Hello,

We sell home-energy products under our own brand and have them made under contract. Next we want a companion robot: a small, friendly humanoid that lives in a flat, rolls from room to room and logs light, heat and people, so that a family can see where energy goes to waste. We plan on 10,000 a year. It is a middle-priced product: cost matters, but it must look finished from every side.

It should stand about 350 mm tall, weigh no more than 1.1 kg and pass a 300 mm gap with its arms down. Its feet should seem to step as it travels. Owners will pose the head and arms, and a pose must hold with 50 g in each hand. Children will force it: 25 N at a hand or an ear, at the end of a joint's travel, or 15 N on a cover left open, must break nothing. Nor may holding it back while it drives.

It works indoors on hard floors and short carpet, at 0.12 m/s or more, over 3 mm door strips and up 5 degree ramps. It must not drive off a stair or a table. We want a plain front without a bumper, yet it should notice walls and doorways.

One charge should last 30 days. It must take rechargeable AA cells (IEC R6, 13.5 to 14.5 mm across, 49.2 to 50.5 mm long), which owners charge in their own charger; reaching them must need a tool. Records go out by Wi-Fi and on a microSD card (11 by 15 mm) that comes out without tools.

The maker is a general contract manufacturer for consumer goods. It has or buys in sheet metal, die casting, plastics and rubber moulding, printing, machining, springs and pressings, extrusion, painting, circuit assembly and catalogue parts.

Please send us a proposal.

Regards,
Product management

---

**What the flat asks for**

1. **Loads.** I budget 0.94 kg, or 9.2 N. A 5 degree ramp needs only 9.2 × sin 5° = 0.8 N of push. The door strip sets the drive, the children set the joint stops, and 30 days set the electronics: 2,000 mAh / 720 h leaves 2.8 mA on average.

**Seeming to walk without legs**

2. **Wheels inside boots.** Real legs would have to balance 9.2 N on one foot at each step, with powered hips and ankles. Two driven wheels need two motors. Each 36 mm wheel carries a crank pin 5 mm off centre, and a hollow boot rides on it. A peg on the hip guides the boot's top in a slot, so the boot rises, falls and swings. On a plain hip hinge it could only swing. The toes dip to about 3.6 mm above the floor, which clears a 3 mm strip.

3. **Balance.** The axle lies 15 mm behind the centre of mass, which I estimate at 127 mm high. The nose then stays down to atan(15/127) = 6.7 degrees. The cells lie in the base. In the chest, 150 mm higher, their 108 g would raise the centre by 0.108 × 150 / 0.94 = 17 mm and leave 5.9 degrees.

4. **Rollers, not castors.** A 15 mm castor with 8 mm of trail sweeps a 31 mm circle. Between the battery bay and the chassis front there are about 27 mm. A barrel roller 59 mm ahead of the axle fits and slides sideways in turns. A second roller behind stands 0.5 mm clear and catches the robot when it rocks back. It gives way by 3 mm against two springs. If it were fixed, a 3 mm strip would lift the tyres.

**Getting over the door strip**

5. **Torque.** The tyres carry 9.2 × 44/59 = 6.9 N. Over a 3 mm edge the lever is √(18² − 15²) = 9.9 mm, so each wheel needs 0.034 N m. A size 130 motor gives about 1 mN m at 6,500 rpm. Two gear stages, 20:1 in all, would give 0.016 N m, which fails. Three stages (10:40, 10:40, 10:50) make 80:1 and give 0.001 × 80 × 0.9³ = 0.058 N m. Speed is π × 36 × 81/60 = 153 mm/s.

6. **Clutch and bearings.** A sprung, ridged clutch on each axle slips near 0.08 N m, so a held wheel does not strip teeth. Each wheel's 3.5 N overhangs the gearbox and puts 5.7 N on the outer journal, which is 0.5 MPa on 5.5 × 2.2 mm. At 23 mm/s that is 0.01 MPa·m/s, where dry acetal on steel bears about 0.1, so acetal journals are enough; wear of the ABS bores is to be tested. Ball bearings would add cost for nothing.

**Seeing through a plain face**

7. **Edges.** Each chassis corner carries a board with two infrared lamps and two sensors. At the front, the inner sensors lead the roller by 16 mm and the outer ones lead the tyres by 58 mm. Braking at 2 m/s² takes 0.15² / (2 × 2) = 5.6 mm.

8. **Walls.** With no bumper allowed, a time-of-flight sensor looks out between the eyes. Tipped down 13.5 degrees with a 27 degree field, it is aimed to see from level to the floor 297 / tan 27° = 583 mm ahead. A silicone gasket keeps its own light from crossing behind the visor, at the price of trimming the edges of that field. An owner may leave the head turned aside, so a magnet in the neck gives the main board its angle, and the robot can turn its body to look along its course.

9. **People, heat, light.** A presence sensor and a thermopile, not yet drawn, belong behind the eyes. Polycarbonate blocks thermal infrared, so the eyes have thin HDPE windows. The light sensor, not yet drawn either, is to see through the translucent face plate.

**Poses that survive children**

10. **Hand-set joints.** Motors in every joint would cost mass and money for a pose that owners set themselves. The shoulders click every 30 degrees on a sprung ball; neck, elbows and wrists rub on O-rings. A raised arm with 50 g asks 0.05 × 9.81 × 0.12 + 0.075 × 9.81 × 0.06 = 0.10 N m, against an estimated 0.2 N m in the click.

11. **Stops.** Lugs 4 mm thick end the turn of neck, shoulders and elbows. The shoulder's takes the most: 25 N on the palm, about 104 mm from the axis, makes 2.6 N m. At 8.2 mm radius that is 320 N on 4.3 × 3.6 mm, or 21 MPa of bearing pressure.

**Thirty days on four cells**

12. **Supply.** Four cells give 4.8 V, enough for the motors and a 3.3 V converter; three would give 3.6 V and leave the converter almost no margin. A folded spring leaf presses on each end of each cell and is still pressed in 0.75 mm by the shortest one. A 1.6 A resettable fuse sits on the plus contact. A small solar module under each opal shoulder pad ekes out the charge.

13. **Card.** The socket faces a chest hatch, which a fingernail opens at a 1.2 mm gap.

**Making 10,000 a year**

- White shells: injection-moulded ABS, 2 mm walls (1.6 mm in the hands), polished cavities. Printing is too slow and too rough at this volume. Except for the one-piece boots, ears and chassis, shells part front from back (forearms and hands, upper from lower), so most screws enter from behind or below. This asks for draft, a tongue round the seam and cored bosses.
- Visor and shoulder pads: moulded PC. Eye windows: moulded HDPE.
- Compound gears, rollers, shoulder hubs, elbow pegs and the axles' journals: moulded acetal. Motor pinion and output gear: moulded nylon.
- Tyres: moulded TPE. Range gasket: pressed silicone.
- Screw plugs and boot covers, not yet drawn: moulded in white plastic.
- Axles: turned from hexagon bar. Contacts: stamped 301 spring strip, nickel-plated for soldering. Springs: coiled.
- Boards: FR4, assembled by the circuit shop.
- Bought: motors, cells, pins, clips, screws, O-rings, sensors, switch, speaker, plugs and, not yet drawn, the axles' felt rings.

**Putting it together**

1. Lay axle, gears and motor into each open gear case, grease, close, and screw on the wheel.
2. Fit contacts, springs, rollers, fuse, boards and gearboxes to the chassis; add the hip column, then the boots.
3. With the chest face down, fit hatch, main board, hip, detents, neck and shoulder hubs. Plug in, then screw on the back.
4. Close the arms round the hubs and the helmet round the neck. Fit cells, door, plugs and boot covers.

Head leads run through the hollow neck and solar leads through the shoulder hubs. Battery and motor leads are pressed into a comb in the hip, which keeps a pull off their solder. The speaker and switch leads hang in loops, so the back comes 80 mm off before they are unplugged. With the arms hanging, it comes off for service while arms and helmet stay on.

**Check against the brief**

The model that follows still lacks the changes I ask for under gap, ramp, finish and Wi-Fi, and the axle seals. All five hold up its release, and so do the costing and the buyer's answer on the stepping feet.

- Height about 350 mm: met, about 351 mm over the crown.
- Mass 1.1 kg: met on the estimate, 0.94 kg.
- 300 mm gap: met with arms down and forearms forward, about 250 mm. With the forearms turned fully outward it is about 300 mm wide and has no margin. The elbow stops must end the outward turn sooner, at an angle still to be worked out; owners lose the widest poses.
- Stepping feet: met in part. Each boot steps, but every turn shifts one crank against the other and nothing sets them back, so at times both feet rise together. Only a boot drive apart from the wheels would cure that, at a price, so I ask the buyer: may the feet fall out of step after a turn?
- 0.12 m/s: met, 0.15 m/s.
- 5 degree ramp: met on the estimate with empty hands, 6.7 degrees. With both arms set back, the forearms turned outward and 50 g in each hand it falls to roughly 4, so the robot would climb leaning on its rear roller; that is to be tested. As 4 is short of 5, the shoulder stops must end the backward swing one click sooner, with the arm hanging, and the angle with loaded hands must be worked out again. A brisk start still rocks the robot onto its rear roller, so on the ramp the controller must keep below 9.81 × (15/127 − tan 5°) = 0.3 m/s².
- 3 mm strip: to be tested. Torque is enough, but both tyres on a square edge need a friction of 9.9/15 = 0.66.
- Stairs and tables: to be tested.
- Walls and doorways: to be tested. At 500 mm the sensor misses anything under 42 mm high at best, more where the gasket trims its field, and more again close in. Such things are felt only as a bump or a rise in motor current.
- Poses with 50 g: the shoulders have a margin of two; the O-ring joints are to be tested.
- 25 N at hand or ear, 15 N on the open hatch: to be tested, above all at the lugs' roots. The shoulder lug's bending must be worked out first, as its 320 N acts 2 mm clear of the wall that carries it.
- Held while driving: to be tested. Slip torque varies with grease.
- 30 days: to be tested. I estimate 2.5 mA against 2.8 mA, before the cells' self-discharge, which could use up the margin. So low-self-discharge cells must be specified, and the average worked out from sleep, logging and driving. Indoors the solar modules give under a milliwatt.
- AA cells behind a tool: met, by an M2.5 screw in a brass insert. At a 14.8 mm pitch, cells 14.5 mm across fit; the 58.8 mm bay leaves 4.15 mm for the leaf at each end of a 50.5 mm cell.
- Card without tools: met; it stands 3.8 mm out of its socket behind the hatch.
- Wi-Fi, and logging of light, heat and people: to be tested. The radio and the presence, heat and light sensors must first be placed in the model.
- Plain front without a bumper: met.
- Finished from every side: missed. Screw wells stay open at the back, under the forearms and in the backs of the hands, and so do the screw openings in the boots' outer sides. White plugs must close them all, except that the groove at each boot's top needs a raised white cover, as the peg's screw moves in it almost flush with the boot's skin. Plugs and covers must sit too tightly for a child to pull out; they add parts, moulds and some work at each repair.
- Short carpet: to be tested, as the gear cases hang only 3 mm above the floor.
- Cost: not costed. Parts, moulds and assembly must be priced before release.

The axle bores are unsealed, so carpet fluff can reach the grease. That stays open: each outer bore needs a felt ring, not yet drawn, and its drag must be worked out against the motor's torque.

design.py (build123d, millimetres) builds the pieces and their assembly, and ends with product, the parts list, where each made piece names the folder of its shop programs. Its other words: bodies: what moves as one, the first standing still; joins: how the copies of a body hold; joints: a tree, each at 0 in the pose drawn; after: joints that move first; holds_by: the pair that keeps a setting, or hand, or load; stops: copies that meet at the end of a range; loops: pins that close a linkage; couples: gears, screws, belts and cables; followers: pushed along until they touch; rolls: how it runs on the floor; springs: their two ends; cables: drawn only; order: each copy with the way it comes from, and how far; show: about six seconds of the product at work; comes_out: pulls right out; along: threaded on before the wire is fixed; limbs: a latch, tab or flap that bends as part of its piece; yearly: how many are made in a year; spec: the ratings, loads, sizes and flows of such a product; turn: leaves its place by turning; drives: what moves each axis; tools: tool points with their payload. Part 1 of 4:

FILE: design.py
"""A 350 mm home robot that rolls from room to room and logs light, heat and people."""

import math
from functools import cache

from build123d import *


# Shells that part front from back are drawn upright: x across, y the height over the floor, z toward the front.
# Side 1 is the front (or upper) half and the robot's left; side -1 is the back (or lower) half and its right.
UPRIGHT = Location(Plane.XZ)
LEFT, RIGHT = FRONT, BACK = 1, -1
TOE, HEEL = -1, 1  # the ends of the base, along y

# Mouldings and screws
WALL, THIN, RIB = 2.0, 1.6, 1.2
DRAFT, RIB_DRAFT = 1.0, 0.6
PLAY = 0.1  # a side, between mouldings that are fixed to each other
LIP_H, LIP_OUT, LIP_IN = 1.0, 0.95, 1.9  # tongue on the back half, measured in from the skin
BOSS_D, PILOT_D, CLEAR_D = 5.5, 2.1, 2.9  # for 2.6 mm tapping screws
WELL_D, WELL_BORE, WELL_FLOOR = 8.6, 5.6, 2.0
SCREW_D, SCREW_L, FLANGE_D = 2.6, 8, 8
CORD, SQUEEZED, RUB = 2.0, 1.6, 0.02  # friction O-rings, free and fitted, and the film on the faces that they draw together
PIN_ROOM = 0.35  # at each end of a seat: ISO 2338 pins are up to 0.5 longer than their size
STOP_T = 4  # lugs that end the neck's, shoulders' and elbows' turn; they bear 25 N at ear or hand

# Head
HELMET = [(0, 219), (25, 221.3), (39.5, 226.7), (53, 238.5), (60, 252), (62.7, 273), (61.5, 294), (56.7, 312), (47.5, 328), (33, 340.5), (18, 346.7), (0, 349)]  # radius, height
BEZEL_FRONT, BEZEL_R, BEZEL_BLEND = 49, 88, 10
BEAD_W, BEAD_H = 6.5, 0.8  # the raised ring round the visor
VISOR_H, VISOR_W, VISOR_TALL, VISOR_R, VISOR_T = 280.5, 99, 78, 61, 1.8
VISOR_BACK = 28  # where its skirt ends
VISOR_TABS = [(x, VISOR_H + y) for x in (-31, 31) for y in (-35.5, 35.5)]
TAB_D, FACE_R = 7, 55.5
RIM_NOTCH_AT, RIM_NOTCH_L, RIM_NOTCH_W, RIM_NOTCH_DEEP = 55, 13, 1.8, 0.6  # four in the visor's rim, so many degrees round its oval
CHEEK_LINE = [(13.5, 314.5), (5.5, 301), (4.5, 285), (8.5, 274.5), (19, 267.5), (33, 268.5), (45.5, 273.5)]
MOUTH_W, MOUTH_TOP, MOUTH_BOTTOM, RELIEF_W, RELIEF_H = 27, 260.5, 247.5, 1.1, 0.8
NOSE_H, NOSE_D, NICK_W, NICK_DEEP = 264.5, 16, 0.8, 0.3
EYE_X, EYE_H, EYE_W, EYE_TALL, PUPIL_W, PUPIL_TALL = 24, 289.5, 17, 27.5, 12, 22.5
EYE_SEAT, WINDOW_T = 5, 0.8
FACET_D, FACET_PITCH, FACET_RINGS, FACET_R = 6.6, 6.7, 3, 8.5  # Fresnel facets; in HDPE this radius focuses at 16, on the presence sensor
BROW_H, BROW_W, BROW_TALL = 296, 7, 5
BROW_T, BROW_ROOM_W, BROW_ROOM_TALL, BROW_ROOM_UP = 1, 11.2, 7.4, 0.3  # behind it the face plate is thinner, to clear the range sensor's upper edge
RANGER_W, RANGER_TALL, RANGER_CHIP, RANGER_PINS = 10.5, 13.3, 2.2, 9.6  # the range sensor behind it
CHIP_W, CHIP_TALL, CHIP_T, CHIP_PUPILS, BEAM = 4.9, 2.5, 1.56, 3, 27  # VL53L1X: package, emitter to receiver, field of view
RANGER_UP, RANGER_AT, RANGER_DIP = 0.9, 51.7, BEAM / 2  # it looks down, so that its field reaches from level to the floor 580 ahead
GASKET_BACK, GASKET_WALL, GASKET_WEB, GASKET_PRESS, PUPIL_ROOM = 50.6, 0.55, 0.7, 0.5, 1.3
EYE_BOARD_W, EYE_BOARD_TALL, EYE_BOARD_AT, EYE_POST_X, BOARD_T = 64, 26, 36, 10, 1.6
EAR_X, EAR_H, EAR_D, EAR_RISE = 60, 272, 46, 12.5
EAR_SKIRT, EAR_TAB_W, EAR_TAB_OUT = 6.5, 7, 3.6
CROWN_X, CROWN_H, CROWN_TILT, CROWN_W, CROWN_L, CROWN_RISE = 21, 343, 24, 20, 36, 6
CROWN_SLOT_W, CROWN_SLOT_TALL, CROWN_SLOT_UP = 12, 2.2, 2.8
HELMET_POSTS = [(x, h, 16) for x in (-41, 41) for h in (240, 322)]  # x, height, where the halves' posts meet
NECK_D, NECK_TOP, NECK_FLOOR = 49, 224.8, 206
GATE_PAD_H, GATE_PAD_W, GATE_PAD_L = 221.1, 2, 1.5  # a flat under the helmet, beside the neck, on which the gate is cut off
NECK_FLANGE_D, NECK_FLATS, NECK_JOURNAL, NECK_DISC_D, NECK_TURN = 55, 50, 22, 35, 30
NECK_FLANGE_T, NECK_RIB_X = 2.4, 10
MAGNET_D, MAGNET_T, MAGNET_AT = 8, 3, 15.3  # turns with the head, above the main board's field sensor

# Torso
BELLY_H, BELLY_W, BELLY_TALL, BELLY_DEEP = 163, 118, 126, 50
YOKE = [(0, 128), (45, 138), (68, 160), (71, 186), (64, 208), (53, 220), (42, 221.8), (25, 217.5), (0, 215)]  # half outline, before the sides are cut
YOKE_H, YOKE_DEEP, YOKE_HEM, YOKE_EDGE = 172, 46.5, 169, 2.5
CHEST_H, CHEST_W, CHEST_TALL, CHEST_BASE, CHEST_RISE = 170.5, 85, 73, 32, 28
KNOB_X, KNOB_H, KNOB_TILT, KNOB_L, KNOB_W, KNOB_TOP = 27.5, 198.5, 42, 19, 12, 45
HATCH_W, HATCH_CORNER, HATCH_TOP, HATCH_BOTTOM, HATCH_AT, HATCH_GAP = 80, 172.5, 183.5, 139.5, 58, 0.4
HINGE_H, HINGE_AT, HINGE_W, HINGE_PIN_D, HINGE_PIN_L, HATCH_OPEN = 134, 42, 14, 2, 20, 80
NAIL_GAP = 1.2  # the hatch's top gap takes a fingernail
CLAMP_X, CLAMP_H, CLAMP_AT, CLAMP_W, CLAMP_T = 13.6, 133, 37.5, 9, 2.8  # shuts the hatch pin's seats
HATCH_SWING = [(7.5, 9.8), (10, 10), (20, 12.6), (28, 17.1)]  # x, radius about the hinge that clears the sill
LATCH_W, LATCH_T, LATCH_AT, LATCH_BARB, LATCH_ROOT, LATCH_BEND = 6, 1.3, 46, 0.5, 54, 6
LATCH_RAMP = 30  # the barb lets go at a pull of about 4 N
LATCH_H, KEEPER_H = HATCH_TOP - LATCH_T / 2, HATCH_TOP + NAIL_GAP + 0.25
TORSO_POSTS = [(s * x, h, meet) for s in (-1, 1) for x, h, meet in ((30, 133, 20), (48, 160, 16), (36, 210, 12))]
BOARD_W, BOARD_TALL, BOARD_H, BOARD_AT = 75, 50, 170, 28
BOARD_HOLES = [(x, y) for x in (-33.5, 33.5) for y in (-21, 21)]
PLUGS = {"left motor": (22, -20), "right motor": (-22, -20), "left solar": (31, -6), "right solar": (-31, -6), "speaker": (-20, 8)}  # on the board's back
HARNESS_PLUG, EYE_PLUG, BASE_PLUG, HARNESS_WAYS = (20, 8), (0, -8.5), (18, -10), 6
SWITCH_PLUG, SWITCH_WAYS = (-14, -20), 3
BATTERY_PLUG, BATTERY_PITCH, BATTERY_PLUG_TALL = (-15.25, -13.7), 2.5, 9.8  # JST XH, which fits no other header
PLUG_PITCH, PLUG_TALL, WIRE_D = 2, 8, 1  # JST PH, 26 AWG leads
CARD_AT, CARD_W, CARD_L, CARD_T = (-1, -9), 11, 15, 0.8  # microSD
SOCKET_W, SOCKET_T, SOCKET_TALL, CARD_SEAT = 13, 3, 12.5, 1.3
SPEAKER_H, SPEAKER_AT, SPEAKER_D, SPEAKER_EAR_X = 184, -35, 28, 20
SWITCH_H, SWITCH_AT, SWITCH_HOLES, SWITCH_TRAVEL = 155, -40.5, 15, 3

# Arms
SHOULDER_X, SHOULDER_H, SHOULDER_TILT, SEAM = 53, 196, 20, 0.3
SHOULDER_RANGE, ARM_SET = (-30, 120), -12  # six clicks; at the second the arm hangs a little back
PAULDRON = [(52, 169.5), (64, 168.5), (80, 170.5), (95, 177.5), (107, 187), (113, 200), (114, 213), (111.5, 225), (105, 233.5), (95, 235.7), (80, 234), (62, 229.7), (45, 224), (33, 210), (34, 185)]
PAULDRON_MID, PAULDRON_DEEP = (76, 202), 30
ELBOW_X, ELBOW_H, ELBOW_D, BICEPS_D, BICEPS_TOP = 85.5, 159.5, 38, 47, 194
DISC_X, DISC_H, DISC_W, DISC_TALL, DISC_DEEP = 103, 167, 14, 22, 11
NOTCH_W, NOTCH_TALL, NOTCH_DEEP = 9, 7, 0.8
ARM_POSTS = [(102, 204, 10), (80, 180, 10)]
PAD_X, PAD_H, PAD_TILT, PAD_L, PAD_WIDE, PAD_NARROW, PAD_PROUD = 81, 216.5, 13, 47, 46, 40, 0.4
PAD_RIB_X, SOLAR_L, SOLAR_W, SOLAR_T = 9, 30, 24, 2
HUB_D, HUB_BORE, HUB_STUB, HUB_FLANGE, HUB_CHEEK, HUB_OUT, HUB_IN = 16, 7.8, 11, 21, 2.6, 12, -15.5  # the bore passes a JST PH plug, 7.3 across its corners
WING_R, WING_T, WING_OUT = 16, 4, 9  # key the hub to the arm
CLICKS, CLICK_D, CLICK_ROOT, CLICK_W, HUB_STOP_AT = 12, 26, 11, 5.8, -12.4
BALL_D, BALL_AT, DETENT_SEAT, DETENT_OD, DETENT_WIRE = 5, -6, 31, 5, 0.9
PEG_D, PEG_DISC_D, PEG_KEY, PEG_KEY_H, ELBOW_TURN = 20, 31, 3, 2, 45
DROOP, STUB_H, STUB_D = 22, 26, 39
BULB_X, BULB_Y, BULB_D, BULB_L, WRIST_X, WRIST_Y = 10, -24, 51, 70, 4, -45
FOREARM_POSTS = [(BULB_X, BULB_Y, 11), (0, 11.5, 2)]
WRIST_D, WRIST_BORE, WRIST_DISC_D, WRIST_SINK = 18, 13.8, 24, 0.34
PALM_Y, PALM_W, PALM_L, PALM_UP, PALM_DOWN = -4.5, 44, 24, 12, 14.5
DIGITS = [(38.5, 7.5), (13, 7.6), (-12.5, 7.5), (-37, 6.8)]  # thumb to little finger: angle from straight ahead, radius
FAN_Y, DIGIT_ROOT, KNUCKLE, CURL_R, CURL = 6, 14, 24.5, 10.5, 70  # the digits fan out from a point in the wrist
HAND_POST = (0, -8, 2)
BADGE_W, BADGE_L, BADGE_RIM, BADGE_H = 21, 13, 1.5, 0.8  # the oval ring on the back of a hand

# Hip column, chassis and boots; rows are height, half width, front, back, fullness
HIP = [(20, 54.6, 61, 61, 3.2), (33, 54.6, 56.5, 56.5, 3.3), (46, 54.5, 49.5, 49.5, 3.8), (59, 54.4, 42.5, 42.5, 4), (72, 51.2, 38.2, 38.2, 4), (85, 49.2, 37.4, 37.4, 4), (100, 48.8, 37.2, 37.2, 4), (115, 48.2, 37, 37, 4), (130, 47.4, 36.6, 36.6, 4), (146, 46.5, 36, 36, 4)]
SEAT_FULLNESS = [4.4, 4.7, 5.3, 5.2, 4.6, 4.1, 4, 4, 4, 4]  # the back is squarer where it holds the gearboxes
HIP_TOP, HIP_BOTTOM, FLY_W, FLY_TOP, FLY_PROUD = 140.5, 27, 6, 113.5, 1.3
POUCH_X, POUCH_H, POUCH_W, POUCH_TALL, POUCH_TILT, POUCH_AT, POUCH_TURN = 26.5, 115.5, 18.5, 11, 22, 38.5, 8
HIP_POSTS = [(x, h, 16) for x in (-37, 37) for h in (82, 104)]
CHASSIS_SCREWS = [(x, y) for x in (-27, 27) for y in (-45, 45)]
LUG_L, LUG_W = 7, 8.4
COMB_H, COMB_AT, COMB_PITCH, COMB_SLOTS, COMB_DEEP = 122, 22, 5, 6, 5  # holds the leads in the hip
FLOOR_H, CHASSIS_HALF_W, CHASSIS_HALF_L = 6, 54.6, 59
SHANK = [(62, 56.6, 45.4, 45.4, 4), (124, 52.8, 43, 43, 4)]
INSTEP = [(28, 88, 70, 68, 2.2), (40, 83, 65, 63.5, 2.35), (52, 76, 58.5, 57.5, 2.65), (64, 68, 50.5, 50, 3.2), (76, 53, 42, 42, 4)]
TOE_CAP = [(28, 89, 71.3, 69.3, 2.2), (38, 85, 67.5, 66, 2.3), (48, 79.5, 62.5, 61.3, 2.5)]
CHEEK = [(28, 90.5, 72.5, 70, 2.25), (39, 87.5, 68, 65.5, 2.4), (50, 82.5, 62, 59.5, 2.65), (61, 75, 53, 50.5, 3), (72, 64, 38, 35, 3.6)]
RIM = [(10.5, 94, 75, 73, 2.15), (34, 93.2, 74.2, 72.2, 2.15)]
RIM_EDGE = 5  # the rim is round above only, so that the core draws out through the sole
HEEL_FROM, HEEL_RISE = 25, 5.5  # from there back the sole rises by so many degrees, and stays off the floor when the robot rocks back
FIN_FOOT, FIN_TOP = (59, 27), (66.5, 73)
CHEEK_ARCH = [(54, 26), (44, 44), (33, 57), (19, 63), (0, 64)]
BOOT_EDGE = [(4.4, 0), (5.5, 91.5), (70, 124)]  # the open side and the top, seen from the front
STUD_X, STUD_W, STUD_L, STUD_TALL = 83.5, 15, 30, 17
BOOT_PEG_Y, BOOT_PEG_H, BOOT_PEG_D, BOOT_PEG_TIP, PEG_SCREW_L, BOOT_WEB_X = 8, 100, 5.5, 51.6, 6, 68.4
CHANNEL_W = 10  # sinks the peg's screw in the boot
RAIL_X, RAIL_H, RAIL_FROM, RAIL_L = 54, 45, 8, 40  # on the hip's flanks
SKID_Y, SKID_LOW, WEB_ROOM = (-33, 34), 36, 2.3  # ribs in a boot that run 0.3 clear of the rails; they keep it from swivelling and take a knock on the toe

# Drive
AXLE_Y = 16  # 15 behind the centre of mass, so that the nose stays down on a slope of 6 degrees
WHEEL_D, WHEEL_W, WHEEL_X, TYRE_T, CRANK = 36, 10, 55.5, 3, 5
MODULE, PINION_Z, MIDDLE_Z, OUTPUT_Z, SHIFT, BACKLASH, SLACK = 0.5, 10, 40, 50, 0.25, 0.06, 0.1  # 80:1
AXLE_H = WHEEL_D / 2
SECOND_H = AXLE_H + MODULE * (PINION_Z + OUTPUT_Z) / 2 + SLACK
FIRST_H = SECOND_H + MODULE * (PINION_Z + MIDDLE_Z) / 2 + SLACK
MOTOR_H = FIRST_H + MODULE * (PINION_Z + MIDDLE_Z) / 2 + SLACK
CASE_IN, CASE_OUT, CASE_END, CASE_R, CASE_WALL = 34.8, 48.6, 2.2, 13.6, 1.4  # inside faces of the gear case
CASE_SCREWS = [(29.6, 29), (18, 43.8), (43, 65.3)]
FOOT_H, FOOT_OUT = 15, 19.5
GEAR_W, PINION_W, PINION_BORE, THRUST, GEAR_STEP, PIN_D, PIN_L = 3, 4.5, 1.9, 0.6, 4, 2, 14
PIN_SEAT_W, SPIGOT_D, SPIGOT_L = 3.6, 4.4, 0.7
AXLE_AF, AXLE_FROM, AXLE_L, BUSH_D, BUSH_FLANGE, END_FLOAT = 3, 32, 30, 5.5, 7.5, 0.25  # the axle floats so far each way
AXLE_CHAMFER, CLIP_GROOVE, CLIP_D, CLIP_T = 0.3, 2.3, 6, 0.6  # E-clips DIN 6799
AXLE_THREAD, AXLE_PITCH, AXLE_TAPPED, AXLE_DRILLED, WHEEL_FLOOR, WHEEL_SCREW_L = 2, 0.4, 4.5, 6, 1.5, 5  # M2
OUTPUT_X, OUTPUT_HUB_X = 44, 42  # inner faces of the output gear's teeth and hub
DOG_D, DOG_T, DOG_TEETH, DOG_RISE, DOG_FLANK, CLUTCH_OD, CLUTCH_WIRE = 8.2, 3, 6, 0.7, 40, 5.6, 0.7
MOTOR_D, MOTOR_FLATS, MOTOR_L, MOTOR_CAP, MOTOR_BOSS, MOTOR_BOSS_H, MOTOR_SHAFT, MOTOR_SHAFT_L = 20.1, 15.1, 25, 5, 6.1, 1.6, 2, 9  # size 130 motor
MOTOR_TAB_X, MOTOR_TAB_L = 6.6, 3
ROLLER_Y, ROLLER_D, ROLLER_W, ROLLER_PIN_D, ROLLER_PIN_L, ROLLER_LIFT = {TOE: -43, HEEL: 48}, 15, 17, 3, 30, 0.5
ROLLER_SCREW_X, ROLLER_SCREW_OFF, ROLLER_FLANGE_D, ROLLER_BOSS_TOP = 14, 4.5, 10, 16.4
ROLLER_TRAVEL = 3  # the rear roller gives way, so that the tyres stay down on a 3 mm door strip; it meets its stop before a heel or the tail can touch
ROLLER_SPRING_X, ROLLER_SPRING_OD, ROLLER_SPRING_WIRE, ROLLER_SPRING_L = 12, 3.4, 0.35, 12.5
FLOOR_BOARD_W, FLOOR_BOARD_L, FLOOR_BOARD_Y, FLOOR_BOARD_H, FLOOR_POST_X, FLOOR_POST_Y = 56, 26, -26, 31.5, 23.5, -25  # on the battery bay
FLOOR_PLUG, DROP_PLUGS, DROP_WAYS = (0, -17), {TOE: (10, -35), HEEL: (15, -17)}, 4
DROP_X, DROP_Y, DROP_TURN = 41.5, {TOE: -50.7, HEEL: 49.5}, 21  # a drop board lies across each corner of the chassis, under the boots
DROP_BOARD_L, DROP_BOARD_W, DROP_BOARD_H = 56.6, 8.6, 19
DROP_SENSOR_X, DROP_LAMP_X, PROBE_D, SLEEVE_D = 24, 18.8, 3, 4  # its outer pair watches the floor before a tyre, its inner pair that before a roller
DROP_PADS, DROP_PAD_Y, DROP_NOTCH_H = (-7.7, -4.5, 4.5, 7.7), -2, 21.5  # its four leads, and the notch through which they enter the chassis
LEDGE_H, LEDGE_W, LEDGE_ROOM, LEDGE_RIB_X = 10.5, 9, 0.3, 14  # the ledge that carries it, level with the soles
AIR_PROBE, AIR_VENT_D = (23, -35.7), 5  # the thermistor hangs in a vent, below all that is warm
CELL_D, CELL_L, CELL_PITCH, CELL_H = 14.3, 50.3, 14.8, 15.4  # IEC R6 (AA), 49.2 to 50.5 long
STRIP_T, LEAF_W, LEAF_R, LEAF_L, LEAF_DROP = 0.3, 6, 1.2, 7, 1
LEAF_REACH, LEAF_PRESS = 4.25, 1.3  # a leaf stands so high on a cell, and so much higher when it is free: it presses on the shortest cell too
LEAF_CROWN, LEAF_TAIL = 100, 1.8  # the cell bears on a round crown; the tail meets the plate before the leaf can take a set
SLIT_W, SLIT_L = 0.6, 6  # beside each leaf, so that its back leg springs too
PLATE_LOW, PLATE_TALL, PLATE_W, TAG_W, TAG_L = 10.6, 12.2, 11, 3.2, 8.5
BARB_AT, BARB_L, BARB_OUT, TAG_HOLE_D, TAG_HOLE_AT = 7, 2, 0.15, 1, 1.6
FUSE_PITCH, FUSE_W, FUSE_T, FUSE_LEG_D, SADDLE_Y = 5.1, 8.9, 3, 0.5, (14, 20.5)
BAY_W, BAY_TOP = 4 * CELL_PITCH, CELL_H + 7.5
LEAF_FOLD, FREE_FOLD = (180 - math.degrees(math.asin((reach - 2 * (LEAF_R + STRIP_T)) / LEAF_L)) for reach in (LEAF_REACH, LEAF_REACH + LEAF_PRESS))  # as it sits, and as it is formed
BAY_L = CELL_L + 2 * LEAF_REACH
DOOR_T, DOOR_LAP, DOOR_TAB_W, DOOR_SCREW_Y = 1.8, 0.9, 6, 35
DOOR_THREAD, INSERT_D, INSERT_L = 2.5, 3.5, 5  # M2.5 heat-set insert

SHOULDER_POSE = {LEFT: 0, RIGHT: -30}
ELBOW_POSE = {LEFT: -4, RIGHT: 39}  # outward
WRIST_POSE = {LEFT: 45, RIGHT: 25}  # thumb up
CRANK_POSE = {LEFT: 36, RIGHT: 216}  # forward from straight down

SHOULDER = Location((SHOULDER_X, SHOULDER_H, 0), (0, 0, SHOULDER_TILT))  # x runs out along the left shoulder's axis
PAD = Location((PAD_X, PAD_H, 0), (0, 0, PAD_TILT))
ALONG_X, ALONG_Y = Rot(0, 90, 0), Rot(-90, 0, 0)  # lay a piece's z along x or y
ELBOW_SEAT = Pos(0, 0, STUB_H) * Rot(-DROOP, 0, 0)  # on the forearm


# ---------------------------------------------------------------- shapes that many pieces share


def tan(degrees):
    return math.tan(math.radians(degrees))


def polar(radius, degrees):
    return radius * math.cos(math.radians(degrees)), radius * math.sin(math.radians(degrees))


def post(x, y, d, z0, z1, draft=0.0):
    """A round post of diameter d at z0 that narrows toward z1 by the draft; a negative draft widens it."""
    plane = Plane((x, y, z0), (1, 0, 0), (0, 0, z1 - z0))
    length = abs(z1 - z0)
    return Solid.make_cone(d / 2, d / 2 - length * tan(draft), length, plane) if draft else Solid.make_cylinder(d / 2, length, plane)


def slab(x0, x1, y0, y1, z0, z1, draft=0.0):
    """A block of that plan at z0, drafted like a post."""
    grow = max(-abs(z1 - z0) * tan(draft), 0)
    start, end = (z1, z0) if draft < 0 else (z0, z1)
    with BuildPart() as block:
        with BuildSketch(Plane(((x0 + x1) / 2, (y0 + y1) / 2, start), (1, 0, 0), (0, 0, end - start))):
            Rectangle(abs(x1 - x0) + 2 * grow, abs(y1 - y0) + 2 * grow)
        extrude(amount=abs(z1 - z0), taper=abs(draft))
    return block.part.solid()


def rib(x0, x1, y0, y1, start=0.0, side=FRONT):
    """A rib in a half shell, from near the parting out to the wall."""
    return slab(x0, x1, y0, y1, side * start, side * 66, -RIB_DRAFT)


def turned(profile):
    """A solid of revolution about z from (radius, z) corners."""
    with BuildPart() as solid:
        with BuildSketch(Plane.XZ):
            Polygon(*profile, align=None)
        revolve(axis=Axis.Z)
    return solid.part.solid()


def spheroid(across, along):
    """An ellipsoid that is round about z."""
    with BuildPart() as solid:
        with BuildSketch(Plane.XZ):
            Ellipse(across / 2, along / 2)
            split(bisect_by=Plane.YZ)
        revolve(axis=Axis.Z)
    return solid.part.solid()


def oval(width, height, z0, z1, draft=0.0):
    """An elliptical post about z."""
    less = abs(z1 - z0) * tan(draft)
    with BuildPart() as solid:
        for z, inset in ((z0, 0), (z1, less))[: 1 + bool(draft)]:
            with BuildSketch(Plane.XY.offset(z)):
                Ellipse(width / 2 - inset, height / 2 - inset)
        loft(ruled=True) if draft else extrude(amount=z1 - z0)
    return solid.part.solid()


def pilot(x, y, z0, z1):
    """The tapered hole for a tapping screw that enters at z0."""
    return post(x, y, PILOT_D + 0.1, z0, z1, RIB_DRAFT)


def hexagon(flats, z0, z1, draft=0.0):
    with BuildPart() as solid:
        with BuildSketch(Plane.XY.offset(z0)):
            RegularPolygon(flats / 2, 6, major_radius=False)
        extrude(amount=z1 - z0, taper=draft)
    return solid.part.solid()


def sweep_room(inner, outer, z0, z1, half_angle):
    """The notch in a disc, about +y, that lets a stop lug pass by half_angle each way."""
    with BuildPart() as notch:
        with BuildSketch(Plane.XY.offset(z0)):
            Polygon((0, 0), *[polar(2 * outer, 90 + half_angle * k / 2) for k in range(-2, 3)], align=None)
            for angle in (90 - half_angle, 90 + half_angle):
                Rectangle(2 * outer, STOP_T + PLAY, rotation=angle, align=(Align.MIN, Align.CENTER))
            Circle(inner, mode=Mode.SUBTRACT)
        extrude(amount=z1 - z0)
    return notch.part.solid()


def mirrored(shape, side, plane=Plane.YZ):
    return shape if side > 0 else shape.mirror(plane)


def opposite(left):
    """The right-hand piece to a left-hand one."""
    with BuildPart() as right:
        mirror(left, Plane.YZ)
    return right.part


def outline(points):
    return Edge.make_spline([Vector(p) for p in points], periodic=True)


def ellipse(width, height, x=0.0, y=0.0):
    return outline([(x + polar(width / 2, a)[0], y + polar(height / 2, a)[1]) for a in range(-80, 280, 15)])


def pillow(edge, middle, depth, fullness, wall=0.0, count=36):
    """A cushion that rises from an outline to its depth over the middle; fullness 2 is elliptical, 3 is plump. With a wall it is the room inside."""
    middle = Vector(middle)
    rim = [edge.position_at(k / count) + edge.tangent_at(k / count).rotate(Axis.Z, 90) * wall - middle for k in range(count)]
    lean = tan(1.5 * DRAFT) * depth / min(p.length for p in rim)
    rings = []
    for k in range(13):
        out, up = polar(1, k * 87.5 / 12)
        size = (out**fullness + up**fullness) ** (-1 / fullness)
        points = [middle + p * out * size * (1 - lean * up * size) + Vector(0, 0, (depth - wall) * up * size) for p in rim]
        rings.append(Wire([Edge.make_spline(points, periodic=True, parameters=list(range(count + 1)))]))
    return Solid.make_loft(rings)


def even(rows, count=24):
    """Rows at even heights on a smooth curve through the given ones."""
    if len(rows) == 2:
        return rows
    padded = [[2 * a - b for a, b in zip(rows[0], rows[1])], *rows, [2 * a - b for a, b in zip(rows[-1], rows[-2])]]
    out = []
    for i in range(count + 1):
        k = min(i * (len(rows) - 1) // count, len(rows) - 2)
        t = i * (len(rows) - 1) / count - k
        out.append([b + t * (c - a + t * (2 * a - 5 * b + 4 * c - d + t * (3 * b - a - 3 * c + d))) / 2 for a, b, c, d in zip(*padded[k : k + 4])])
    return out


def tier(rows, wall=0.0, lean=0.0, count=16):
    """Half a column on the +y side, lofted through rows (height, reach, right, left, fullness). With a wall it is the room inside."""
    rows, rings, past = even(rows), [], 0.5
    for k, (height, *sizes, fullness) in enumerate(rows):
        below, above = rows[max(k - 1, 0)], rows[min(k + 1, len(rows) - 1)]
        reach, right, left = (size - wall * math.hypot(1, (above[i] - below[i]) / (above[0] - below[0])) for i, size in enumerate(sizes, 1))
        points = []
        for step in range(count + 1):
            across, out = polar(1, 180 * step / count)
            size = (abs(across) ** fullness + abs(out) ** fullness) ** (-1 / fullness)
            points.append(Vector(across * size * ((right if across > 0 else left) - tan(lean) * reach * out * size), out * size * (reach + past) - past, height))
        ways = [Vector(-tan(lean), way, 0) * (reach * math.pi / count) for way in (1, -1)]
        rings.append(Wire([Edge.make_spline(points, ways, parameters=list(range(count + 1)), scale=False), Edge.make_line(points[-1], points[0])]))
    return Solid.make_loft(rings).split(Plane.XZ, Keep.BOTTOM).solid()


def half_shell(body, side, screws, ribs=()):
    """One half of a hollow body. The front has a rebate round its rim and bosses; the back has the tongue, and wells that reach the bosses."""

    def rim(outer, inner):
        faces = [[f for f in body(inset, side).faces().filter_by(GeomType.PLANE) if abs(f.center().Z) < 0.01 and abs(f.normal_at().Z) > 0.99] for inset in (outer, inner)]
        return faces[0][0].cut(*faces[1]).faces()

    with BuildPart() as room:
        add(body(WALL, side))
        add([*ribs, *screw_posts(screws, side)], mode=Mode.SUBTRACT)
    with BuildPart() as shell:
        add(body(0, side))
        add(room.part, mode=Mode.SUBTRACT)
        if side == FRONT:
            extrude(rim(LIP_OUT - PLAY, LIP_IN + 0.5), LIP_H + PLAY, dir=(0, 0, 1), mode=Mode.SUBTRACT)
        else:
            extrude(rim(LIP_OUT, LIP_IN), LIP_H, dir=(0, 0, 1))
            add([post(x, y, WELL_D, meet, 0, -DRAFT) for x, y, meet in screws])
            add(screw_wells(screws), mode=Mode.SUBTRACT)
    return shell.part


def boss(x, y, start, side=FRONT, d=BOSS_D, hole=PILOT_D):
    """A screw boss from its face at z = start to the wall, with a lead-in at the pilot hole."""
    mouth, taper = hole / 2 + 0.05, 60 * tan(RIB_DRAFT)
    profile = [(mouth + 0.35, 0), (d / 2, 0), (d / 2 + taper, 60), (mouth - taper, 60), (mouth, 0.35)]
    return Location((x, y, start), (90 - 90 * side, 0, 0)) * turned(profile)


def screw_posts(spots, side):
    """Bosses in a front half; in a back half, the wells that reach forward to them."""
    return [boss(x, y, meet) if side == FRONT else post(x, y, WELL_D, meet, -66, -DRAFT) for x, y, meet in spots]


def screw_wells(spots):
    return [hole for x, y, meet in spots for hole in (post(x, y, WELL_BORE, meet - WELL_FLOOR, -66, -DRAFT), post(x, y, CLEAR_D, meet + 1, meet - WELL_FLOOR - 1))]


def seam_edges(solid):
    """The edges of a cut half body where its sculpted skin meets the cut."""
    sculpted = (GeomType.BSPLINE, GeomType.REVOLUTION)
    skin = {e for f in solid.faces() if f.geom_type in sculpted for e in f.edges()}
    cut = {e for f in solid.faces() if f.geom_type not in sculpted and f.bounding_box().size.Z > 1 for e in f.edges()}
    return [e for e in solid.edges() if e in skin and e in cut]


# ---------------------------------------------------------------- head


def ball_at_visor(radius):
    return Pos(0, VISOR_H, 0) * ALONG_Y * Rot(0, 0, 90) * Solid.make_sphere(radius)


def eye_frame(side):
    """On the visor's skin, z pointing straight out of it."""
    out = Vector(side * EYE_X, EYE_H - VISOR_H, math.sqrt(VISOR_R**2 - EYE_X**2 - (EYE_H - VISOR_H) ** 2))
    return Location(Plane(out + Vector(0, VISOR_H, 0), Vector(0, 1, 0).cross(out), out))


@cache
def helmet_body(wall, side):
    profile = Edge.make_spline([Vector(p) for p in HELMET], [(1, 0, 0), (-1, 0, 0)])
    points = [profile.position_at(k / 16) + profile.tangent_at(k / 16).rotate(Axis.Z, 90) * wall for k in range(17)]
    with BuildPart() as helmet:
        with BuildSketch() as half:
            with BuildLine():
                Spline(*points, tangents=[(1, 0), (-1, 0)])
                Line(points[-1], points[0])
            make_face()
        revolve(half.sketch, Axis((0, 0, 0), (0, -side, 0)), 180)
        if side == FRONT:  # the bezel round the visor
            add(Pos(0, 0, BEZEL_FRONT - BEZEL_R) * ALONG_Y * post(0, 0, 2 * (BEZEL_R - wall), 200, 360), mode=Mode.INTERSECT)
            fillet(seam_edges(helmet.part), BEZEL_BLEND - wall)
    return helmet.part


CROWN = Location((CROWN_X, CROWN_H, 0), (0, 0, -CROWN_TILT))


def crown_bump(wall):
    """A flat-topped pod."""
    square = [[math.copysign(abs(c) ** 0.6, c) for c in polar(1, a)] for a in range(-75, 285, 30)]
    return CROWN * pillow(outline([(x * CROWN_W / 2, y * CROWN_RISE) for x, y in square]), (0, 0), CROWN_L / 2, 4, wall, 24)


def crown_bumps(wall, side):
    return [mirrored(mirrored(crown_bump(wall), s), side, Plane.XY) for s in (LEFT, RIGHT)]


def crown_slot():
    """The shallow recess in a pod's front."""
    with BuildPart() as slot:
        with BuildSketch(Plane(CROWN * Pos(0, CROWN_SLOT_UP, CROWN_L / 2))):
            SlotOverall(CROWN_SLOT_W, CROWN_SLOT_TALL)
        extrude(amount=-CROWN_L / 4, taper=2 * DRAFT)
        add(crown_bump(NOTCH_DEEP), mode=Mode.SUBTRACT)
    return slot.part


@cache
def crowned_helmet(wall, side):
    with BuildPart() as helmet:
        add(helmet_body(wall, side))
        add(crown_bumps(wall, side))
    return helmet.part


def ear_frame(side):
    return Location((side * EAR_X, EAR_H, 0), (0, side * 90, 0))


def visor_opening():
    return Pos(0, VISOR_H) * oval(VISOR_W + 2.2, VISOR_TALL + 2.2, 22, 62, 1.5 * DRAFT)


def visor_bead():
    """A ring that follows the bezel, with sloping flanks."""
    with BuildPart() as bead:
        add(Pos(0, VISOR_H) * oval(VISOR_W + 2 * BEAD_W + 5, VISOR_TALL + 2 * BEAD_W + 7, 22, 62, 6 * DRAFT))
        add(helmet_body(-BEAD_H, FRONT), mode=Mode.INTERSECT)
        add(helmet_body(WALL / 2, FRONT), mode=Mode.SUBTRACT)
    return bead.part


def helmet_half(side):
    tab_h, neck = (EAR_D + EAR_TAB_OUT) / 2 + 0.4, NECK_D / 2 + PLAY
    ear_ribs = [rib(s * 50.5, s * 66, EAR_H + up - RIB / 2, EAR_H + up + RIB / 2, side=side) for s in (LEFT, RIGHT) for up in (-tab_h, tab_h)]
    neck_ribs = [rib(x - RIB / 2, x + RIB / 2, 215, NECK_TOP + 6, 20, side) for x in (-NECK_RIB_X, NECK_RIB_X)]
    visor_bosses = [boss(x, y, VISOR_BACK + THIN) for x, y in VISOR_TABS if side == FRONT]
    webs = [Location((x, h, 0), math.degrees(math.atan2(h - VISOR_H, x))) * rib(2, 20, -RIB / 2, RIB / 2, meet + 1 if side == FRONT else 2, side) for x, h, meet in HELMET_POSTS]  # tie the posts to the wall
    with BuildPart() as helmet:
        add(half_shell(crowned_helmet, side, HELMET_POSTS, ear_ribs + neck_ribs + visor_bosses + webs))
        add(slab(neck - 0.5, neck + GATE_PAD_W, GATE_PAD_H, GATE_PAD_H + 0.75, 0, side * GATE_PAD_L))
        if side == FRONT:
            add(visor_bead())
        add(neck_flange(PLAY) + ALONG_Y * post(0, 0, 2 * neck, 210, NECK_TOP + 1), mode=Mode.SUBTRACT)
        add([ear_frame(s) * (ear_tabs(PLAY) + post(0, 0, EAR_D + 0.4, -EAR_SKIRT - PLAY, 10)) for s in (LEFT, RIGHT)], mode=Mode.SUBTRACT)
        if side == FRONT:
            add(visor_opening(), mode=Mode.SUBTRACT)
            add([mirrored(crown_slot(), s) for s in (LEFT, RIGHT)], mode=Mode.SUBTRACT)
    return helmet.part


def make_helmet_front():
    return helmet_half(FRONT)


def make_helmet_back():
    return helmet_half(BACK)


def face_dome(radius, inset, back):
    """A ball within the visor's oval, cut off at the back."""
    with BuildPart() as dome:
        add(Pos(0, VISOR_H) * oval(VISOR_W + 1.5 - 2 * inset, VISOR_TALL + 1.5 - 2 * inset, back, 64, 1.5 * DRAFT))
        add(ball_at_visor(radius), mode=Mode.INTERSECT)
    return dome.part


def face_tabs(z0, z1, reach):
    """Four lugs that point in toward the middle of the face, with their screw holes."""
    with BuildPart() as tabs:
        with BuildSketch(Plane.XY.offset(z0)):
            for x, y in VISOR_TABS:
                inward = Vector(-x, VISOR_H - y).normalized() * reach
                SlotCenterPoint(Vector(x, y) + inward / 2, (x, y), TAB_D)
            with Locations(VISOR_TABS):
                Circle(CLEAR_D / 2, mode=Mode.SUBTRACT)
        extrude(amount=z1 - z0)
    return tabs.part


def rim_notches():
    with BuildPart() as notches:
        with BuildSketch(Plane((0, VISOR_H, VISOR_R))):
            for angle in (RIM_NOTCH_AT, 180 - RIM_NOTCH_AT, 180 + RIM_NOTCH_AT, -RIM_NOTCH_AT):
                (x, dx), (dy, y) = polar(VISOR_W / 2, angle), polar(VISOR_TALL / 2, angle)
                with Locations(Location((x, y), math.degrees(math.atan2(dy, -dx)))):
                    Rectangle(RIM_NOTCH_L, 2 * RIM_NOTCH_W + 1)
        extrude(amount=VISOR_BACK + THIN + 2 - VISOR_R, taper=DRAFT)
        add(ball_at_visor(VISOR_R - RIM_NOTCH_DEEP), mode=Mode.SUBTRACT)
    return notches.part


def make_visor():
    with BuildPart() as visor:
        add(face_dome(VISOR_R, 0, VISOR_BACK))
        add(face_tabs(VISOR_BACK, VISOR_BACK + THIN, 5))
        add(face_dome(VISOR_R - VISOR_T, THIN, VISOR_BACK - 1), mode=Mode.SUBTRACT)
        add([eye_frame(s) * oval(EYE_W + 2 * PLAY, EYE_TALL + 2 * PLAY, -6, 2) for s in (LEFT, RIGHT)], mode=Mode.SUBTRACT)
        add(rim_notches(), mode=Mode.SUBTRACT)
    return visor.part


def face_relief():
    """Cheek lines, nose and mouth."""
    with BuildPart() as relief:
        with BuildSketch(Plane.XY.offset(VISOR_BACK)):
            for s in (LEFT, RIGHT):
                trace(Edge.make_spline([Vector(s * x, y) for x, y in CHEEK_LINE]), RELIEF_W)
            with BuildSketch(mode=Mode.PRIVATE) as mouth:
                with BuildLine():
                    lip = ThreePointArc((-MOUTH_W / 2 - 0.6, MOUTH_TOP), (0, MOUTH_BOTTOM), (MOUTH_W / 2 + 0.6, MOUTH_TOP))
                    Line(lip @ 1, lip @ 0)
                make_face()
                fillet(mouth.vertices(), 3)
            with Locations((0, NOSE_H)):
                Circle(NOSE_D / 2)
                Circle(NOSE_D / 2 - RELIEF_W, mode=Mode.SUBTRACT)
            add(mouth.sketch)
            offset(mouth.sketch, -RELIEF_W, mode=Mode.SUBTRACT)
        extrude(amount=VISOR_R - VISOR_BACK, dir=(0, 0, 1))
        add(ball_at_visor(FACE_R + RELIEF_H), mode=Mode.INTERSECT)
    return relief.part


def eye_tunnel(side):
    """Where the sensors look out, on the face plate."""
    return (eye_frame(side) * Pos(0, 0, -EYE_SEAT - WINDOW_T)).position

def brow_slot(grow):
    with BuildPart() as slot:
        with BuildSketch(Plane((0, BROW_H, GASKET_BACK))):
            RectangleRounded(BROW_W + 2 * grow, BROW_TALL + 2 * grow, 0.6 + grow)
        extrude(amount=VISOR_R - GASKET_BACK, taper=RIB_DRAFT)
    return slot.part


def brow_room():
    with BuildPart() as room:
        with BuildSketch(Plane((0, BROW_H + BROW_ROOM_UP, FACE_R - 7))):
            RectangleRounded(BROW_ROOM_W, BROW_ROOM_TALL, 0.4)
        extrude(amount=7, taper=DRAFT)
        add(ball_at_visor(FACE_R - BROW_T), mode=Mode.INTERSECT)
    return room.part


def make_face_plate():
    """Translucent: the light sensor on the eye board sees the room through the whole face."""
    inset = THIN + 0.3
    with BuildPart() as plate:
        add(face_dome(FACE_R, inset, VISOR_BACK - THIN))
        for s in (LEFT, RIGHT):  # a flat seat under each eye
            with BuildPart(mode=Mode.PRIVATE) as seat:
                add(Pos(eye_tunnel(s).X, eye_tunnel(s).Y) * oval(EYE_W + 1, EYE_TALL + 3, 36, 60, DRAFT))
            add(seat.part)
            add(eye_frame(s) * oval(EYE_W + 20, EYE_TALL + 20, -EYE_SEAT - WINDOW_T, 16), mode=Mode.SUBTRACT)
        add(face_relief())
        add(face_tabs(VISOR_BACK - THIN, VISOR_BACK, 7))
        add(face_dome(FACE_R - VISOR_T, inset + THIN, VISOR_BACK - THIN - 1), mode=Mode.SUBTRACT)
        add([Pos(eye_tunnel(s).X, eye_tunnel(s).Y) * oval(PUPIL_W - 1, PUPIL_TALL - 1, 36, 60) for s in (LEFT, RIGHT)], mode=Mode.SUBTRACT)
        add([brow_room(), brow_slot(0)], mode=Mode.SUBTRACT)
        with BuildPart(mode=Mode.PRIVATE) as posts:
            add([boss(x, EYE_H, EYE_BOARD_AT) for x in (-EYE_POST_X, EYE_POST_X)])
            add(ball_at_visor(FACE_R - 1), mode=Mode.INTERSECT)
        add(posts.part)
    return plate.part


RANGER = Location((0, BROW_H + RANGER_UP, RANGER_AT), (RANGER_DIP, 0, 0))  # on the chip's face, z along the beam
RANGER_HEADER_H = (RANGER * Pos(0, -RANGER_PINS, -CHIP_T - BOARD_T)).position.Y


def chip_room(play, sunk=0.0):
    """The hollow in the gasket's back, open above."""
    low = (RANGER * Pos(0, -CHIP_TALL / 2)).position.Y
    return slab(-CHIP_W / 2 - play, CHIP_W / 2 + play, low - play, BROW_H + BROW_TALL, GASKET_BACK - 1, VISOR_R) & RANGER * slab(-9, 9, -9, 9, -9, sunk)


def make_range_gasket():
    """Black silicone, squeezed between the chip and the visor. Emitter and receiver each have a tunnel, so that no light crosses in front of the chip."""
    top, side = BROW_H + BROW_TALL / 2 - PLAY - GASKET_WALL, BROW_W / 2 - PLAY - GASKET_WALL
    mouth, low = RANGER.position.Y - PUPIL_ROOM / 2, BROW_H - BROW_TALL / 2 + PLAY + GASKET_WALL
    with BuildPart() as gasket:
        add(brow_slot(-PLAY))
        add(ball_at_visor(VISOR_R - VISOR_T + GASKET_PRESS), mode=Mode.INTERSECT)
        add(chip_room(0.05), mode=Mode.SUBTRACT)
        for s in (LEFT, RIGHT):
            for z, bottom, outer in ((RANGER_AT - 0.4, mouth, (CHIP_PUPILS + PUPIL_ROOM) / 2), (VISOR_R - 2.7, low, side)):
                with BuildSketch(Plane.XY.offset(z)):
                    with Locations((s * (outer + GASKET_WEB / 2) / 2, (top + bottom) / 2)):
                        RectangleRounded(outer - GASKET_WEB / 2, top - bottom, 0.3)
            loft(ruled=True, mode=Mode.SUBTRACT)
    return gasket.part


def under_visor(depth):
    """The visor's ball, so much smaller, as an eye sees it."""
    return Pos(0, 0, -VISOR_R) * ALONG_X * Solid.make_sphere(VISOR_R - depth)


def make_eye_rim():
    with BuildPart() as rim:
        add(oval(EYE_W + 3, EYE_TALL + 3, -EYE_SEAT, 0, 2 * DRAFT))
        add(under_visor(VISOR_T + PLAY), mode=Mode.INTERSECT)
        add(oval(EYE_W, EYE_TALL, -EYE_SEAT, 1, DRAFT))
        add(under_visor(-0.5), mode=Mode.INTERSECT)
        add(oval(PUPIL_W + 0.4, PUPIL_TALL + 0.4, -EYE_SEAT - 1, 2, DRAFT), mode=Mode.SUBTRACT)
        add(slab(-EYE_W, EYE_W, -NICK_W / 2, NICK_W / 2, 1, -1, 5 * DRAFT) - under_visor(NICK_DEEP - 0.5), mode=Mode.SUBTRACT)  # the seam across its middle
    return rim.part


def facet_grooves():
    """The rings of one Fresnel facet, cut into the window's inner face, which touches z = 0."""
    radii = [FACET_D / 2 * math.sqrt(k / FACET_RINGS) for k in range(FACET_RINGS + 1)]
    step, profile = radii[1] ** 2 / (2 * FACET_R), [(0, -0.3)]
    for inner, outer in zip(radii, radii[1:]):
        for r in (inner + 0.05 * bool(inner), (inner + outer) / 2, outer):
            profile.append((r, 0.02 + min((r**2 - inner**2) / (2 * FACET_R), step) - r**2 / (2 * VISOR_R)))
    return turned([*profile, (FACET_D / 2 + 0.05, -0.3)])


def make_eye_window():
    """Three facets, one above another, give the presence sensor a low, a level and a high pair of beams."""
    with BuildPart() as room:
        add(oval(PUPIL_W - 2 * WINDOW_T, PUPIL_TALL - 2 * WINDOW_T, -EYE_SEAT - 1, 1, DRAFT))
        add(under_visor(WINDOW_T - 0.3), mode=Mode.INTERSECT)
    with BuildPart() as window:
        add(oval(PUPIL_W + 0.2, PUPIL_TALL + 0.2, -EYE_SEAT, 1, DRAFT))
        add(under_visor(-0.3), mode=Mode.INTERSECT)
        add(oval(EYE_W, EYE_TALL, -EYE_SEAT - WINDOW_T, -EYE_SEAT))
        add(room.part, mode=Mode.SUBTRACT)
        inside = VISOR_R - WINDOW_T + 0.3
        add([Pos(0, 0, -VISOR_R) * Rot(k * math.degrees(FACET_PITCH / inside), 0, 0) * Pos(0, 0, inside) * facet_grooves() for k in (-1, 0, 1)], mode=Mode.SUBTRACT)
    return window.part


def bare_board(width, height, corner, holes):
    with BuildPart() as board:
        with BuildSketch():
            RectangleRounded(width, height, corner)
            with Locations(holes):
                Circle(CLEAR_D / 2, mode=Mode.SUBTRACT)
        extrude(amount=BOARD_T)
    return board.part


def make_eye_board():
    return bare_board(EYE_BOARD_W, EYE_BOARD_TALL, 4, [(-EYE_POST_X, 0), (EYE_POST_X, 0)])


def ear_tabs(play):
    reach = EAR_D / 2 + EAR_TAB_OUT + play
    return slab(-EAR_TAB_W / 2 - play, EAR_TAB_W / 2 + play, -reach, reach, -EAR_SKIRT - play, THIN - EAR_SKIRT + play)


def make_ear():
    def cap(wall):
        with BuildPart() as solid:
            add(spheroid(EAR_D - 2 * wall, 2 * (EAR_RISE - wall)))
            split(bisect_by=Plane.XY)
            add(post(0, 0, EAR_D - 2 * wall, 0, -EAR_SKIRT - wall, -DRAFT))
        return solid.part

    with BuildPart() as ear:
        add(cap(0))
        add(ear_tabs(0))
        add(cap(WALL), mode=Mode.SUBTRACT)
    return ear.part


def neck_flange(play):
    """The collar's upper flange; its two flats key it to the helmet."""
    out = NECK_FLANGE_D / 2 + play
    with BuildPart() as flange:
        add(ALONG_Y * turned([(0, NECK_TOP - play - 2.4), (out, NECK_TOP - play), (out, NECK_TOP + NECK_FLANGE_T + play), (0, NECK_TOP + NECK_FLANGE_T + play + 2.4)]))
        add(slab(-out - 1, out + 1, 200, 240, -NECK_FLATS / 2 - play, NECK_FLATS / 2 + play), mode=Mode.INTERSECT)
    return flange.part


SHELF_TOP = NECK_FLOOR - 0.21 - RUB
NECK_DISC_TOP = SHELF_TOP - WALL - SQUEEZED


MAGNET_H = NECK_FLOOR + WALL + 0.4


def collar_bore():
    drum, journal, low = NECK_D / 2 - WALL, NECK_JOURNAL / 2 - WALL, NECK_DISC_TOP - 2 * WALL
    return ALONG_Y * turned([(0, low), (journal - 0.2, low), (journal, NECK_FLOOR + WALL), (drum - 0.3, NECK_FLOOR + WALL + 0.4), (drum + 0.5, NECK_TOP + 25), (0, NECK_TOP + 25)])


def make_neck_collar():
    drum, journal, disc, low = NECK_D / 2, NECK_JOURNAL / 2, NECK_DISC_D / 2, NECK_DISC_TOP - WALL
    with BuildPart() as collar:
        add(ALONG_Y * turned([(0, low - 0.9), (disc, low), (disc, NECK_DISC_TOP - 0.2), (journal, NECK_DISC_TOP + 0.1), (journal, NECK_FLOOR - 0.2), (drum, NECK_FLOOR + 0.4), (drum, NECK_TOP + 1), (0, NECK_TOP + 1)]))
        add(neck_flange(0))
        add(collar_bore(), mode=Mode.SUBTRACT)
        add(ALONG_Y * post(0, -MAGNET_AT, MAGNET_D + 2 * RIB + PLAY, NECK_FLOOR + 1, MAGNET_H + MAGNET_T, DRAFT))
        add(ALONG_Y * post(0, -MAGNET_AT, MAGNET_D + PLAY, MAGNET_H, MAGNET_H + MAGNET_T + 1, -DRAFT), mode=Mode.SUBTRACT)
        add(ALONG_Y * sweep_room(disc - 3.2, disc, low - 1, NECK_DISC_TOP + 1, NECK_TURN), mode=Mode.SUBTRACT)
    return collar.part


# ---------------------------------------------------------------- torso


def belly(wall):
    return pillow(ellipse(BELLY_W, BELLY_TALL, 0, BELLY_H), (0, BELLY_H), BELLY_DEEP, 2.6, wall)


def chest_dome(wall):
    return Pos(0, 0, CHEST_BASE) * pillow(ellipse(CHEST_W, CHEST_TALL, 0, CHEST_H), (0, CHEST_H), CHEST_RISE, 2.3, wall)


@cache
def trunk(wall):
    """The belly under the yoke, whose slanted sides carry the shoulders."""
    hem, top = YOKE_HEM + wall, YOKE[-3][1] - wall - 1.4 if wall > LIP_OUT / 2 else 232
    corners = [(SHOULDER_X - (SEAM + wall) / math.cos(math.radians(SHOULDER_TILT)) - (h - SHOULDER_H) * tan(SHOULDER_TILT), h) for h in (hem, top)]
    corners.append((corners[-1][0] - 10, top + 6))  # keeps the wall whole behind the rounded edge
    with BuildPart() as torso:
        with BuildSketch() as front_view:
            Polygon(*corners, *[(-x, h) for x, h in reversed(corners)], align=None)
            fillet(front_view.vertices().group_by(Axis.Y)[0], YOKE_EDGE + 1.5 - wall)
        extrude(amount=60, taper=DRAFT)
        add(pillow(outline(YOKE + [(-x, h) for x, h in YOKE[-2:0:-1]]), (0, YOKE_H), YOKE_DEEP, 2.6, wall, 48), mode=Mode.INTERSECT)
        if wall < LIP_OUT / 2:
            fillet(seam_edges(torso.part), YOKE_EDGE - wall)
        add(belly(wall) & slab(-70, 70, 90, YOKE_HEM + 5.8 - wall, -1, 60, RIB_DRAFT))
    return torso.part


@cache
def torso_body(wall, side):
    if side == BACK:
        return trunk(wall).mirror(Plane.XY)
    with BuildPart() as torso:
        add(trunk(wall))
        if wall < LIP_OUT / 2 or wall == WALL:  # the lips need only the rim
            add(chest_dome(wall) & slab(-60, 60, YOKE_HEM + 2.2 + wall, 220, 0, 70))
            add([Location((s * KNOB_X, KNOB_H, CHEST_BASE - 2), (0, 0, -s * KNOB_TILT)) * pillow(ellipse(KNOB_L, KNOB_W), (0, 0), KNOB_TOP - CHEST_BASE + 2, 3, wall, 24) for s in (LEFT, RIGHT)])
    return torso.part


def hatch_outline(grow):
    """The hatch's lens as a drafted post; it has its sizes where its top edge meets the skin."""
    base = CHEST_BASE - 2
    out = grow + (HATCH_AT - base) * tan(RIB_DRAFT)
    half, top = HATCH_W / 2 + out, HATCH_TOP + out + (NAIL_GAP - grow if grow else 0)
    with BuildPart() as lens:
        with BuildSketch(Plane.XY.offset(base)) as sketch:
            with BuildLine():
                ThreePointArc((half, HATCH_CORNER), (0, top), (-half, HATCH_CORNER))
                ThreePointArc((-half, HATCH_CORNER), (0, HATCH_BOTTOM - out), (half, HATCH_CORNER))
            make_face()
            fillet(sketch.vertices(), 1.8 + out)
        extrude(amount=CHEST_RISE + 6, taper=RIB_DRAFT)
    return lens.part


def hip_socket(side):
    """The hip column's plan, run up through the belly's floor and round the posts that pin it."""
    _, half_w, depth, _, fullness = HIP[-3]
    with BuildPart() as socket:
        add(HIP_FRAME * tier([(height, depth + 0.3, half_w + 0.3, half_w + 0.3, fullness) for height in (90, HIP_TOP + 2)], lean=DRAFT))
        add(slab(-half_w - 0.3, half_w + 0.3, 90, HIP_TOP + 2, 0, -3))
        if side == BACK:
            mirror(about=Plane.XY, mode=Mode.REPLACE)
        add(screw_posts([(x, h, meet) for x, h, meet in TORSO_POSTS if h < HIP_TOP], side), mode=Mode.SUBTRACT)
    return socket.part


HIP_FRAME = Location(Plane((0, 0, 0), (-1, 0, 0), (0, 1, 0)))


def hub_seat(side):
    """Behind the left shoulder: the hub's second bearing, with the detent's barrel in front and the stop lug behind."""
    face, clear = HUB_STOP_AT - 0.2, CLICK_D / 2 + 0.6
    if side == FRONT:
        barrel = (post(BALL_AT, 0, BALL_D + 3.4, CLICK_D / 2 + 0.4, 60, -RIB_DRAFT) & slab(-20, -1.6, -9, 9, 0, 60)) - post(BALL_AT, 0, BALL_D - 1.6, CLICK_D, 61, RIB_DRAFT)
        features = [rib(face - RIB, face, -10, 10), barrel]
    else:  # the bearing's wall is tied to the flank below
        features = [rib(face - WALL, face, -clear - RIB, 10, side=side), rib(face - 1, -1, -clear - RIB + 0.1, -clear, side=side)]
        features.append(rib(face - 1, -HUB_CHEEK - CLICK_W - 0.4, -STOP_T / 2, STOP_T / 2, HUB_STUB / 2 + 0.5, side))
    return [SHOULDER * f for f in features]


def torso_half(side):
    cheek = NECK_D / 2 + 1.6
    features = [mirrored(f, s) for s in (LEFT, RIGHT) for f in hub_seat(side)]
    features.append(slab(-cheek - RIB, cheek + RIB, SHELF_TOP - WALL + 0.1, SHELF_TOP - 0.1, 0, side * 50, -RIB_DRAFT))  # carries the neck
    features += [rib(s * cheek, s * (cheek + RIB - 0.1), SHELF_TOP - 1, 225, side=side) for s in (LEFT, RIGHT)]
    if side == FRONT:
        features += [boss(x, BOARD_H + y, BOARD_AT) for x, y in BOARD_HOLES]
        features += [rib(s * (HINGE_W / 2 + 0.3), s * (HINGE_PIN_L / 2 + 1.9), HINGE_H - 2.4, HINGE_H + 2.4, HINGE_AT - HINGE_PIN_D / 2) for s in (LEFT, RIGHT)]
        features += [boss(s * CLAMP_X, CLAMP_H, CLAMP_AT) for s in (LEFT, RIGHT)]
    else:
        features.append(rib(-STOP_T / 2, STOP_T / 2, NECK_DISC_TOP - WALL, SHELF_TOP - 1, NECK_DISC_D / 2 - 2.6, side))  # stops the neck
        features.append(post(0, SPEAKER_H, SPEAKER_D + 3, SPEAKER_AT + 1, -60, -DRAFT) - post(0, SPEAKER_H, SPEAKER_D - 3.4, SPEAKER_AT + 2, -61, DRAFT))
        features += [boss(x, SPEAKER_H, SPEAKER_AT + 1.2, BACK) for x in (-SPEAKER_EAR_X, SPEAKER_EAR_X)]
        features += [boss(x, SWITCH_H, SWITCH_AT, BACK, 4.6, 1.75) for x in (-SWITCH_HOLES / 2, SWITCH_HOLES / 2)]
    with BuildPart() as torso:
        add(half_shell(torso_body, side, TORSO_POSTS, features))
        add(hip_socket(side), mode=Mode.SUBTRACT)
        add(ALONG_Y * turned([(0, SHELF_TOP - 3), (NECK_JOURNAL / 2 + 0.15, SHELF_TOP - 3), (NECK_JOURNAL / 2 + 0.15, SHELF_TOP + 1), (NECK_D / 2 + 0.3, SHELF_TOP + 1), (NECK_D / 2 + 0.3, 230), (0, 230)]), mode=Mode.SUBTRACT)
        add([mirrored(SHOULDER * ALONG_X * post(0, 0, d + 0.2, z0, z1), s) for s in (LEFT, RIGHT) for d, z0, z1 in ((HUB_D, -4, 2), (HUB_STUB, HUB_IN, HUB_STOP_AT + 0.5))], mode=Mode.SUBTRACT)
        if side == FRONT:
            add([mirrored(SHOULDER * post(BALL_AT, 0, BALL_D + 0.5, CLICK_D / 2, DETENT_SEAT, RIB_DRAFT), s) for s in (LEFT, RIGHT)], mode=Mode.SUBTRACT)
            add(hatch_outline(HATCH_GAP), mode=Mode.SUBTRACT)
            add(slab(-LATCH_W / 2 - 0.5, LATCH_W / 2 + 0.5, KEEPER_H, KEEPER_H + THIN, LATCH_AT, HATCH_AT - 1.2, -RIB_DRAFT))  # the latch's keeper
            add(slab(-HINGE_PIN_L / 2 - PIN_ROOM, HINGE_PIN_L / 2 + PIN_ROOM, HINGE_H - HINGE_PIN_D / 2 - 0.03, HINGE_H + HINGE_PIN_D / 2 + 0.03, HINGE_AT - 2, HINGE_AT + HINGE_PIN_D / 2), mode=Mode.SUBTRACT)
        else:
            add(post(0, SPEAKER_H, SPEAKER_D + 2 * PLAY, SPEAKER_AT, SPEAKER_AT + 2), mode=Mode.SUBTRACT)
            with BuildSketch(Plane.XY.offset(SPEAKER_AT)):  # sound slots
                for k, length in zip(range(-2, 3), (11, 16, 17, 16, 11)):
                    with Locations((4 * k, SPEAKER_H)):
                        SlotOverall(length, 2.4, rotation=90)
                with Locations((0, SWITCH_H)):
                    RectangleRounded(SWITCH_TRAVEL + 4.4, 4.4, 1)
            extrude(amount=-20, taper=DRAFT, mode=Mode.SUBTRACT)
    return torso.part


def make_torso_front():
    return torso_half(FRONT)


def make_torso_back():
    return torso_half(BACK)


HINGE = Pos(0, HINGE_H, HINGE_AT) * ALONG_X  # z along the pin; in its plane, x points into the chest and y up
HATCH_BACK, GOOSENECK_BACK, GOOSENECK_T, HINGE_EYE = 41, 31.4, 3.5, 2.4
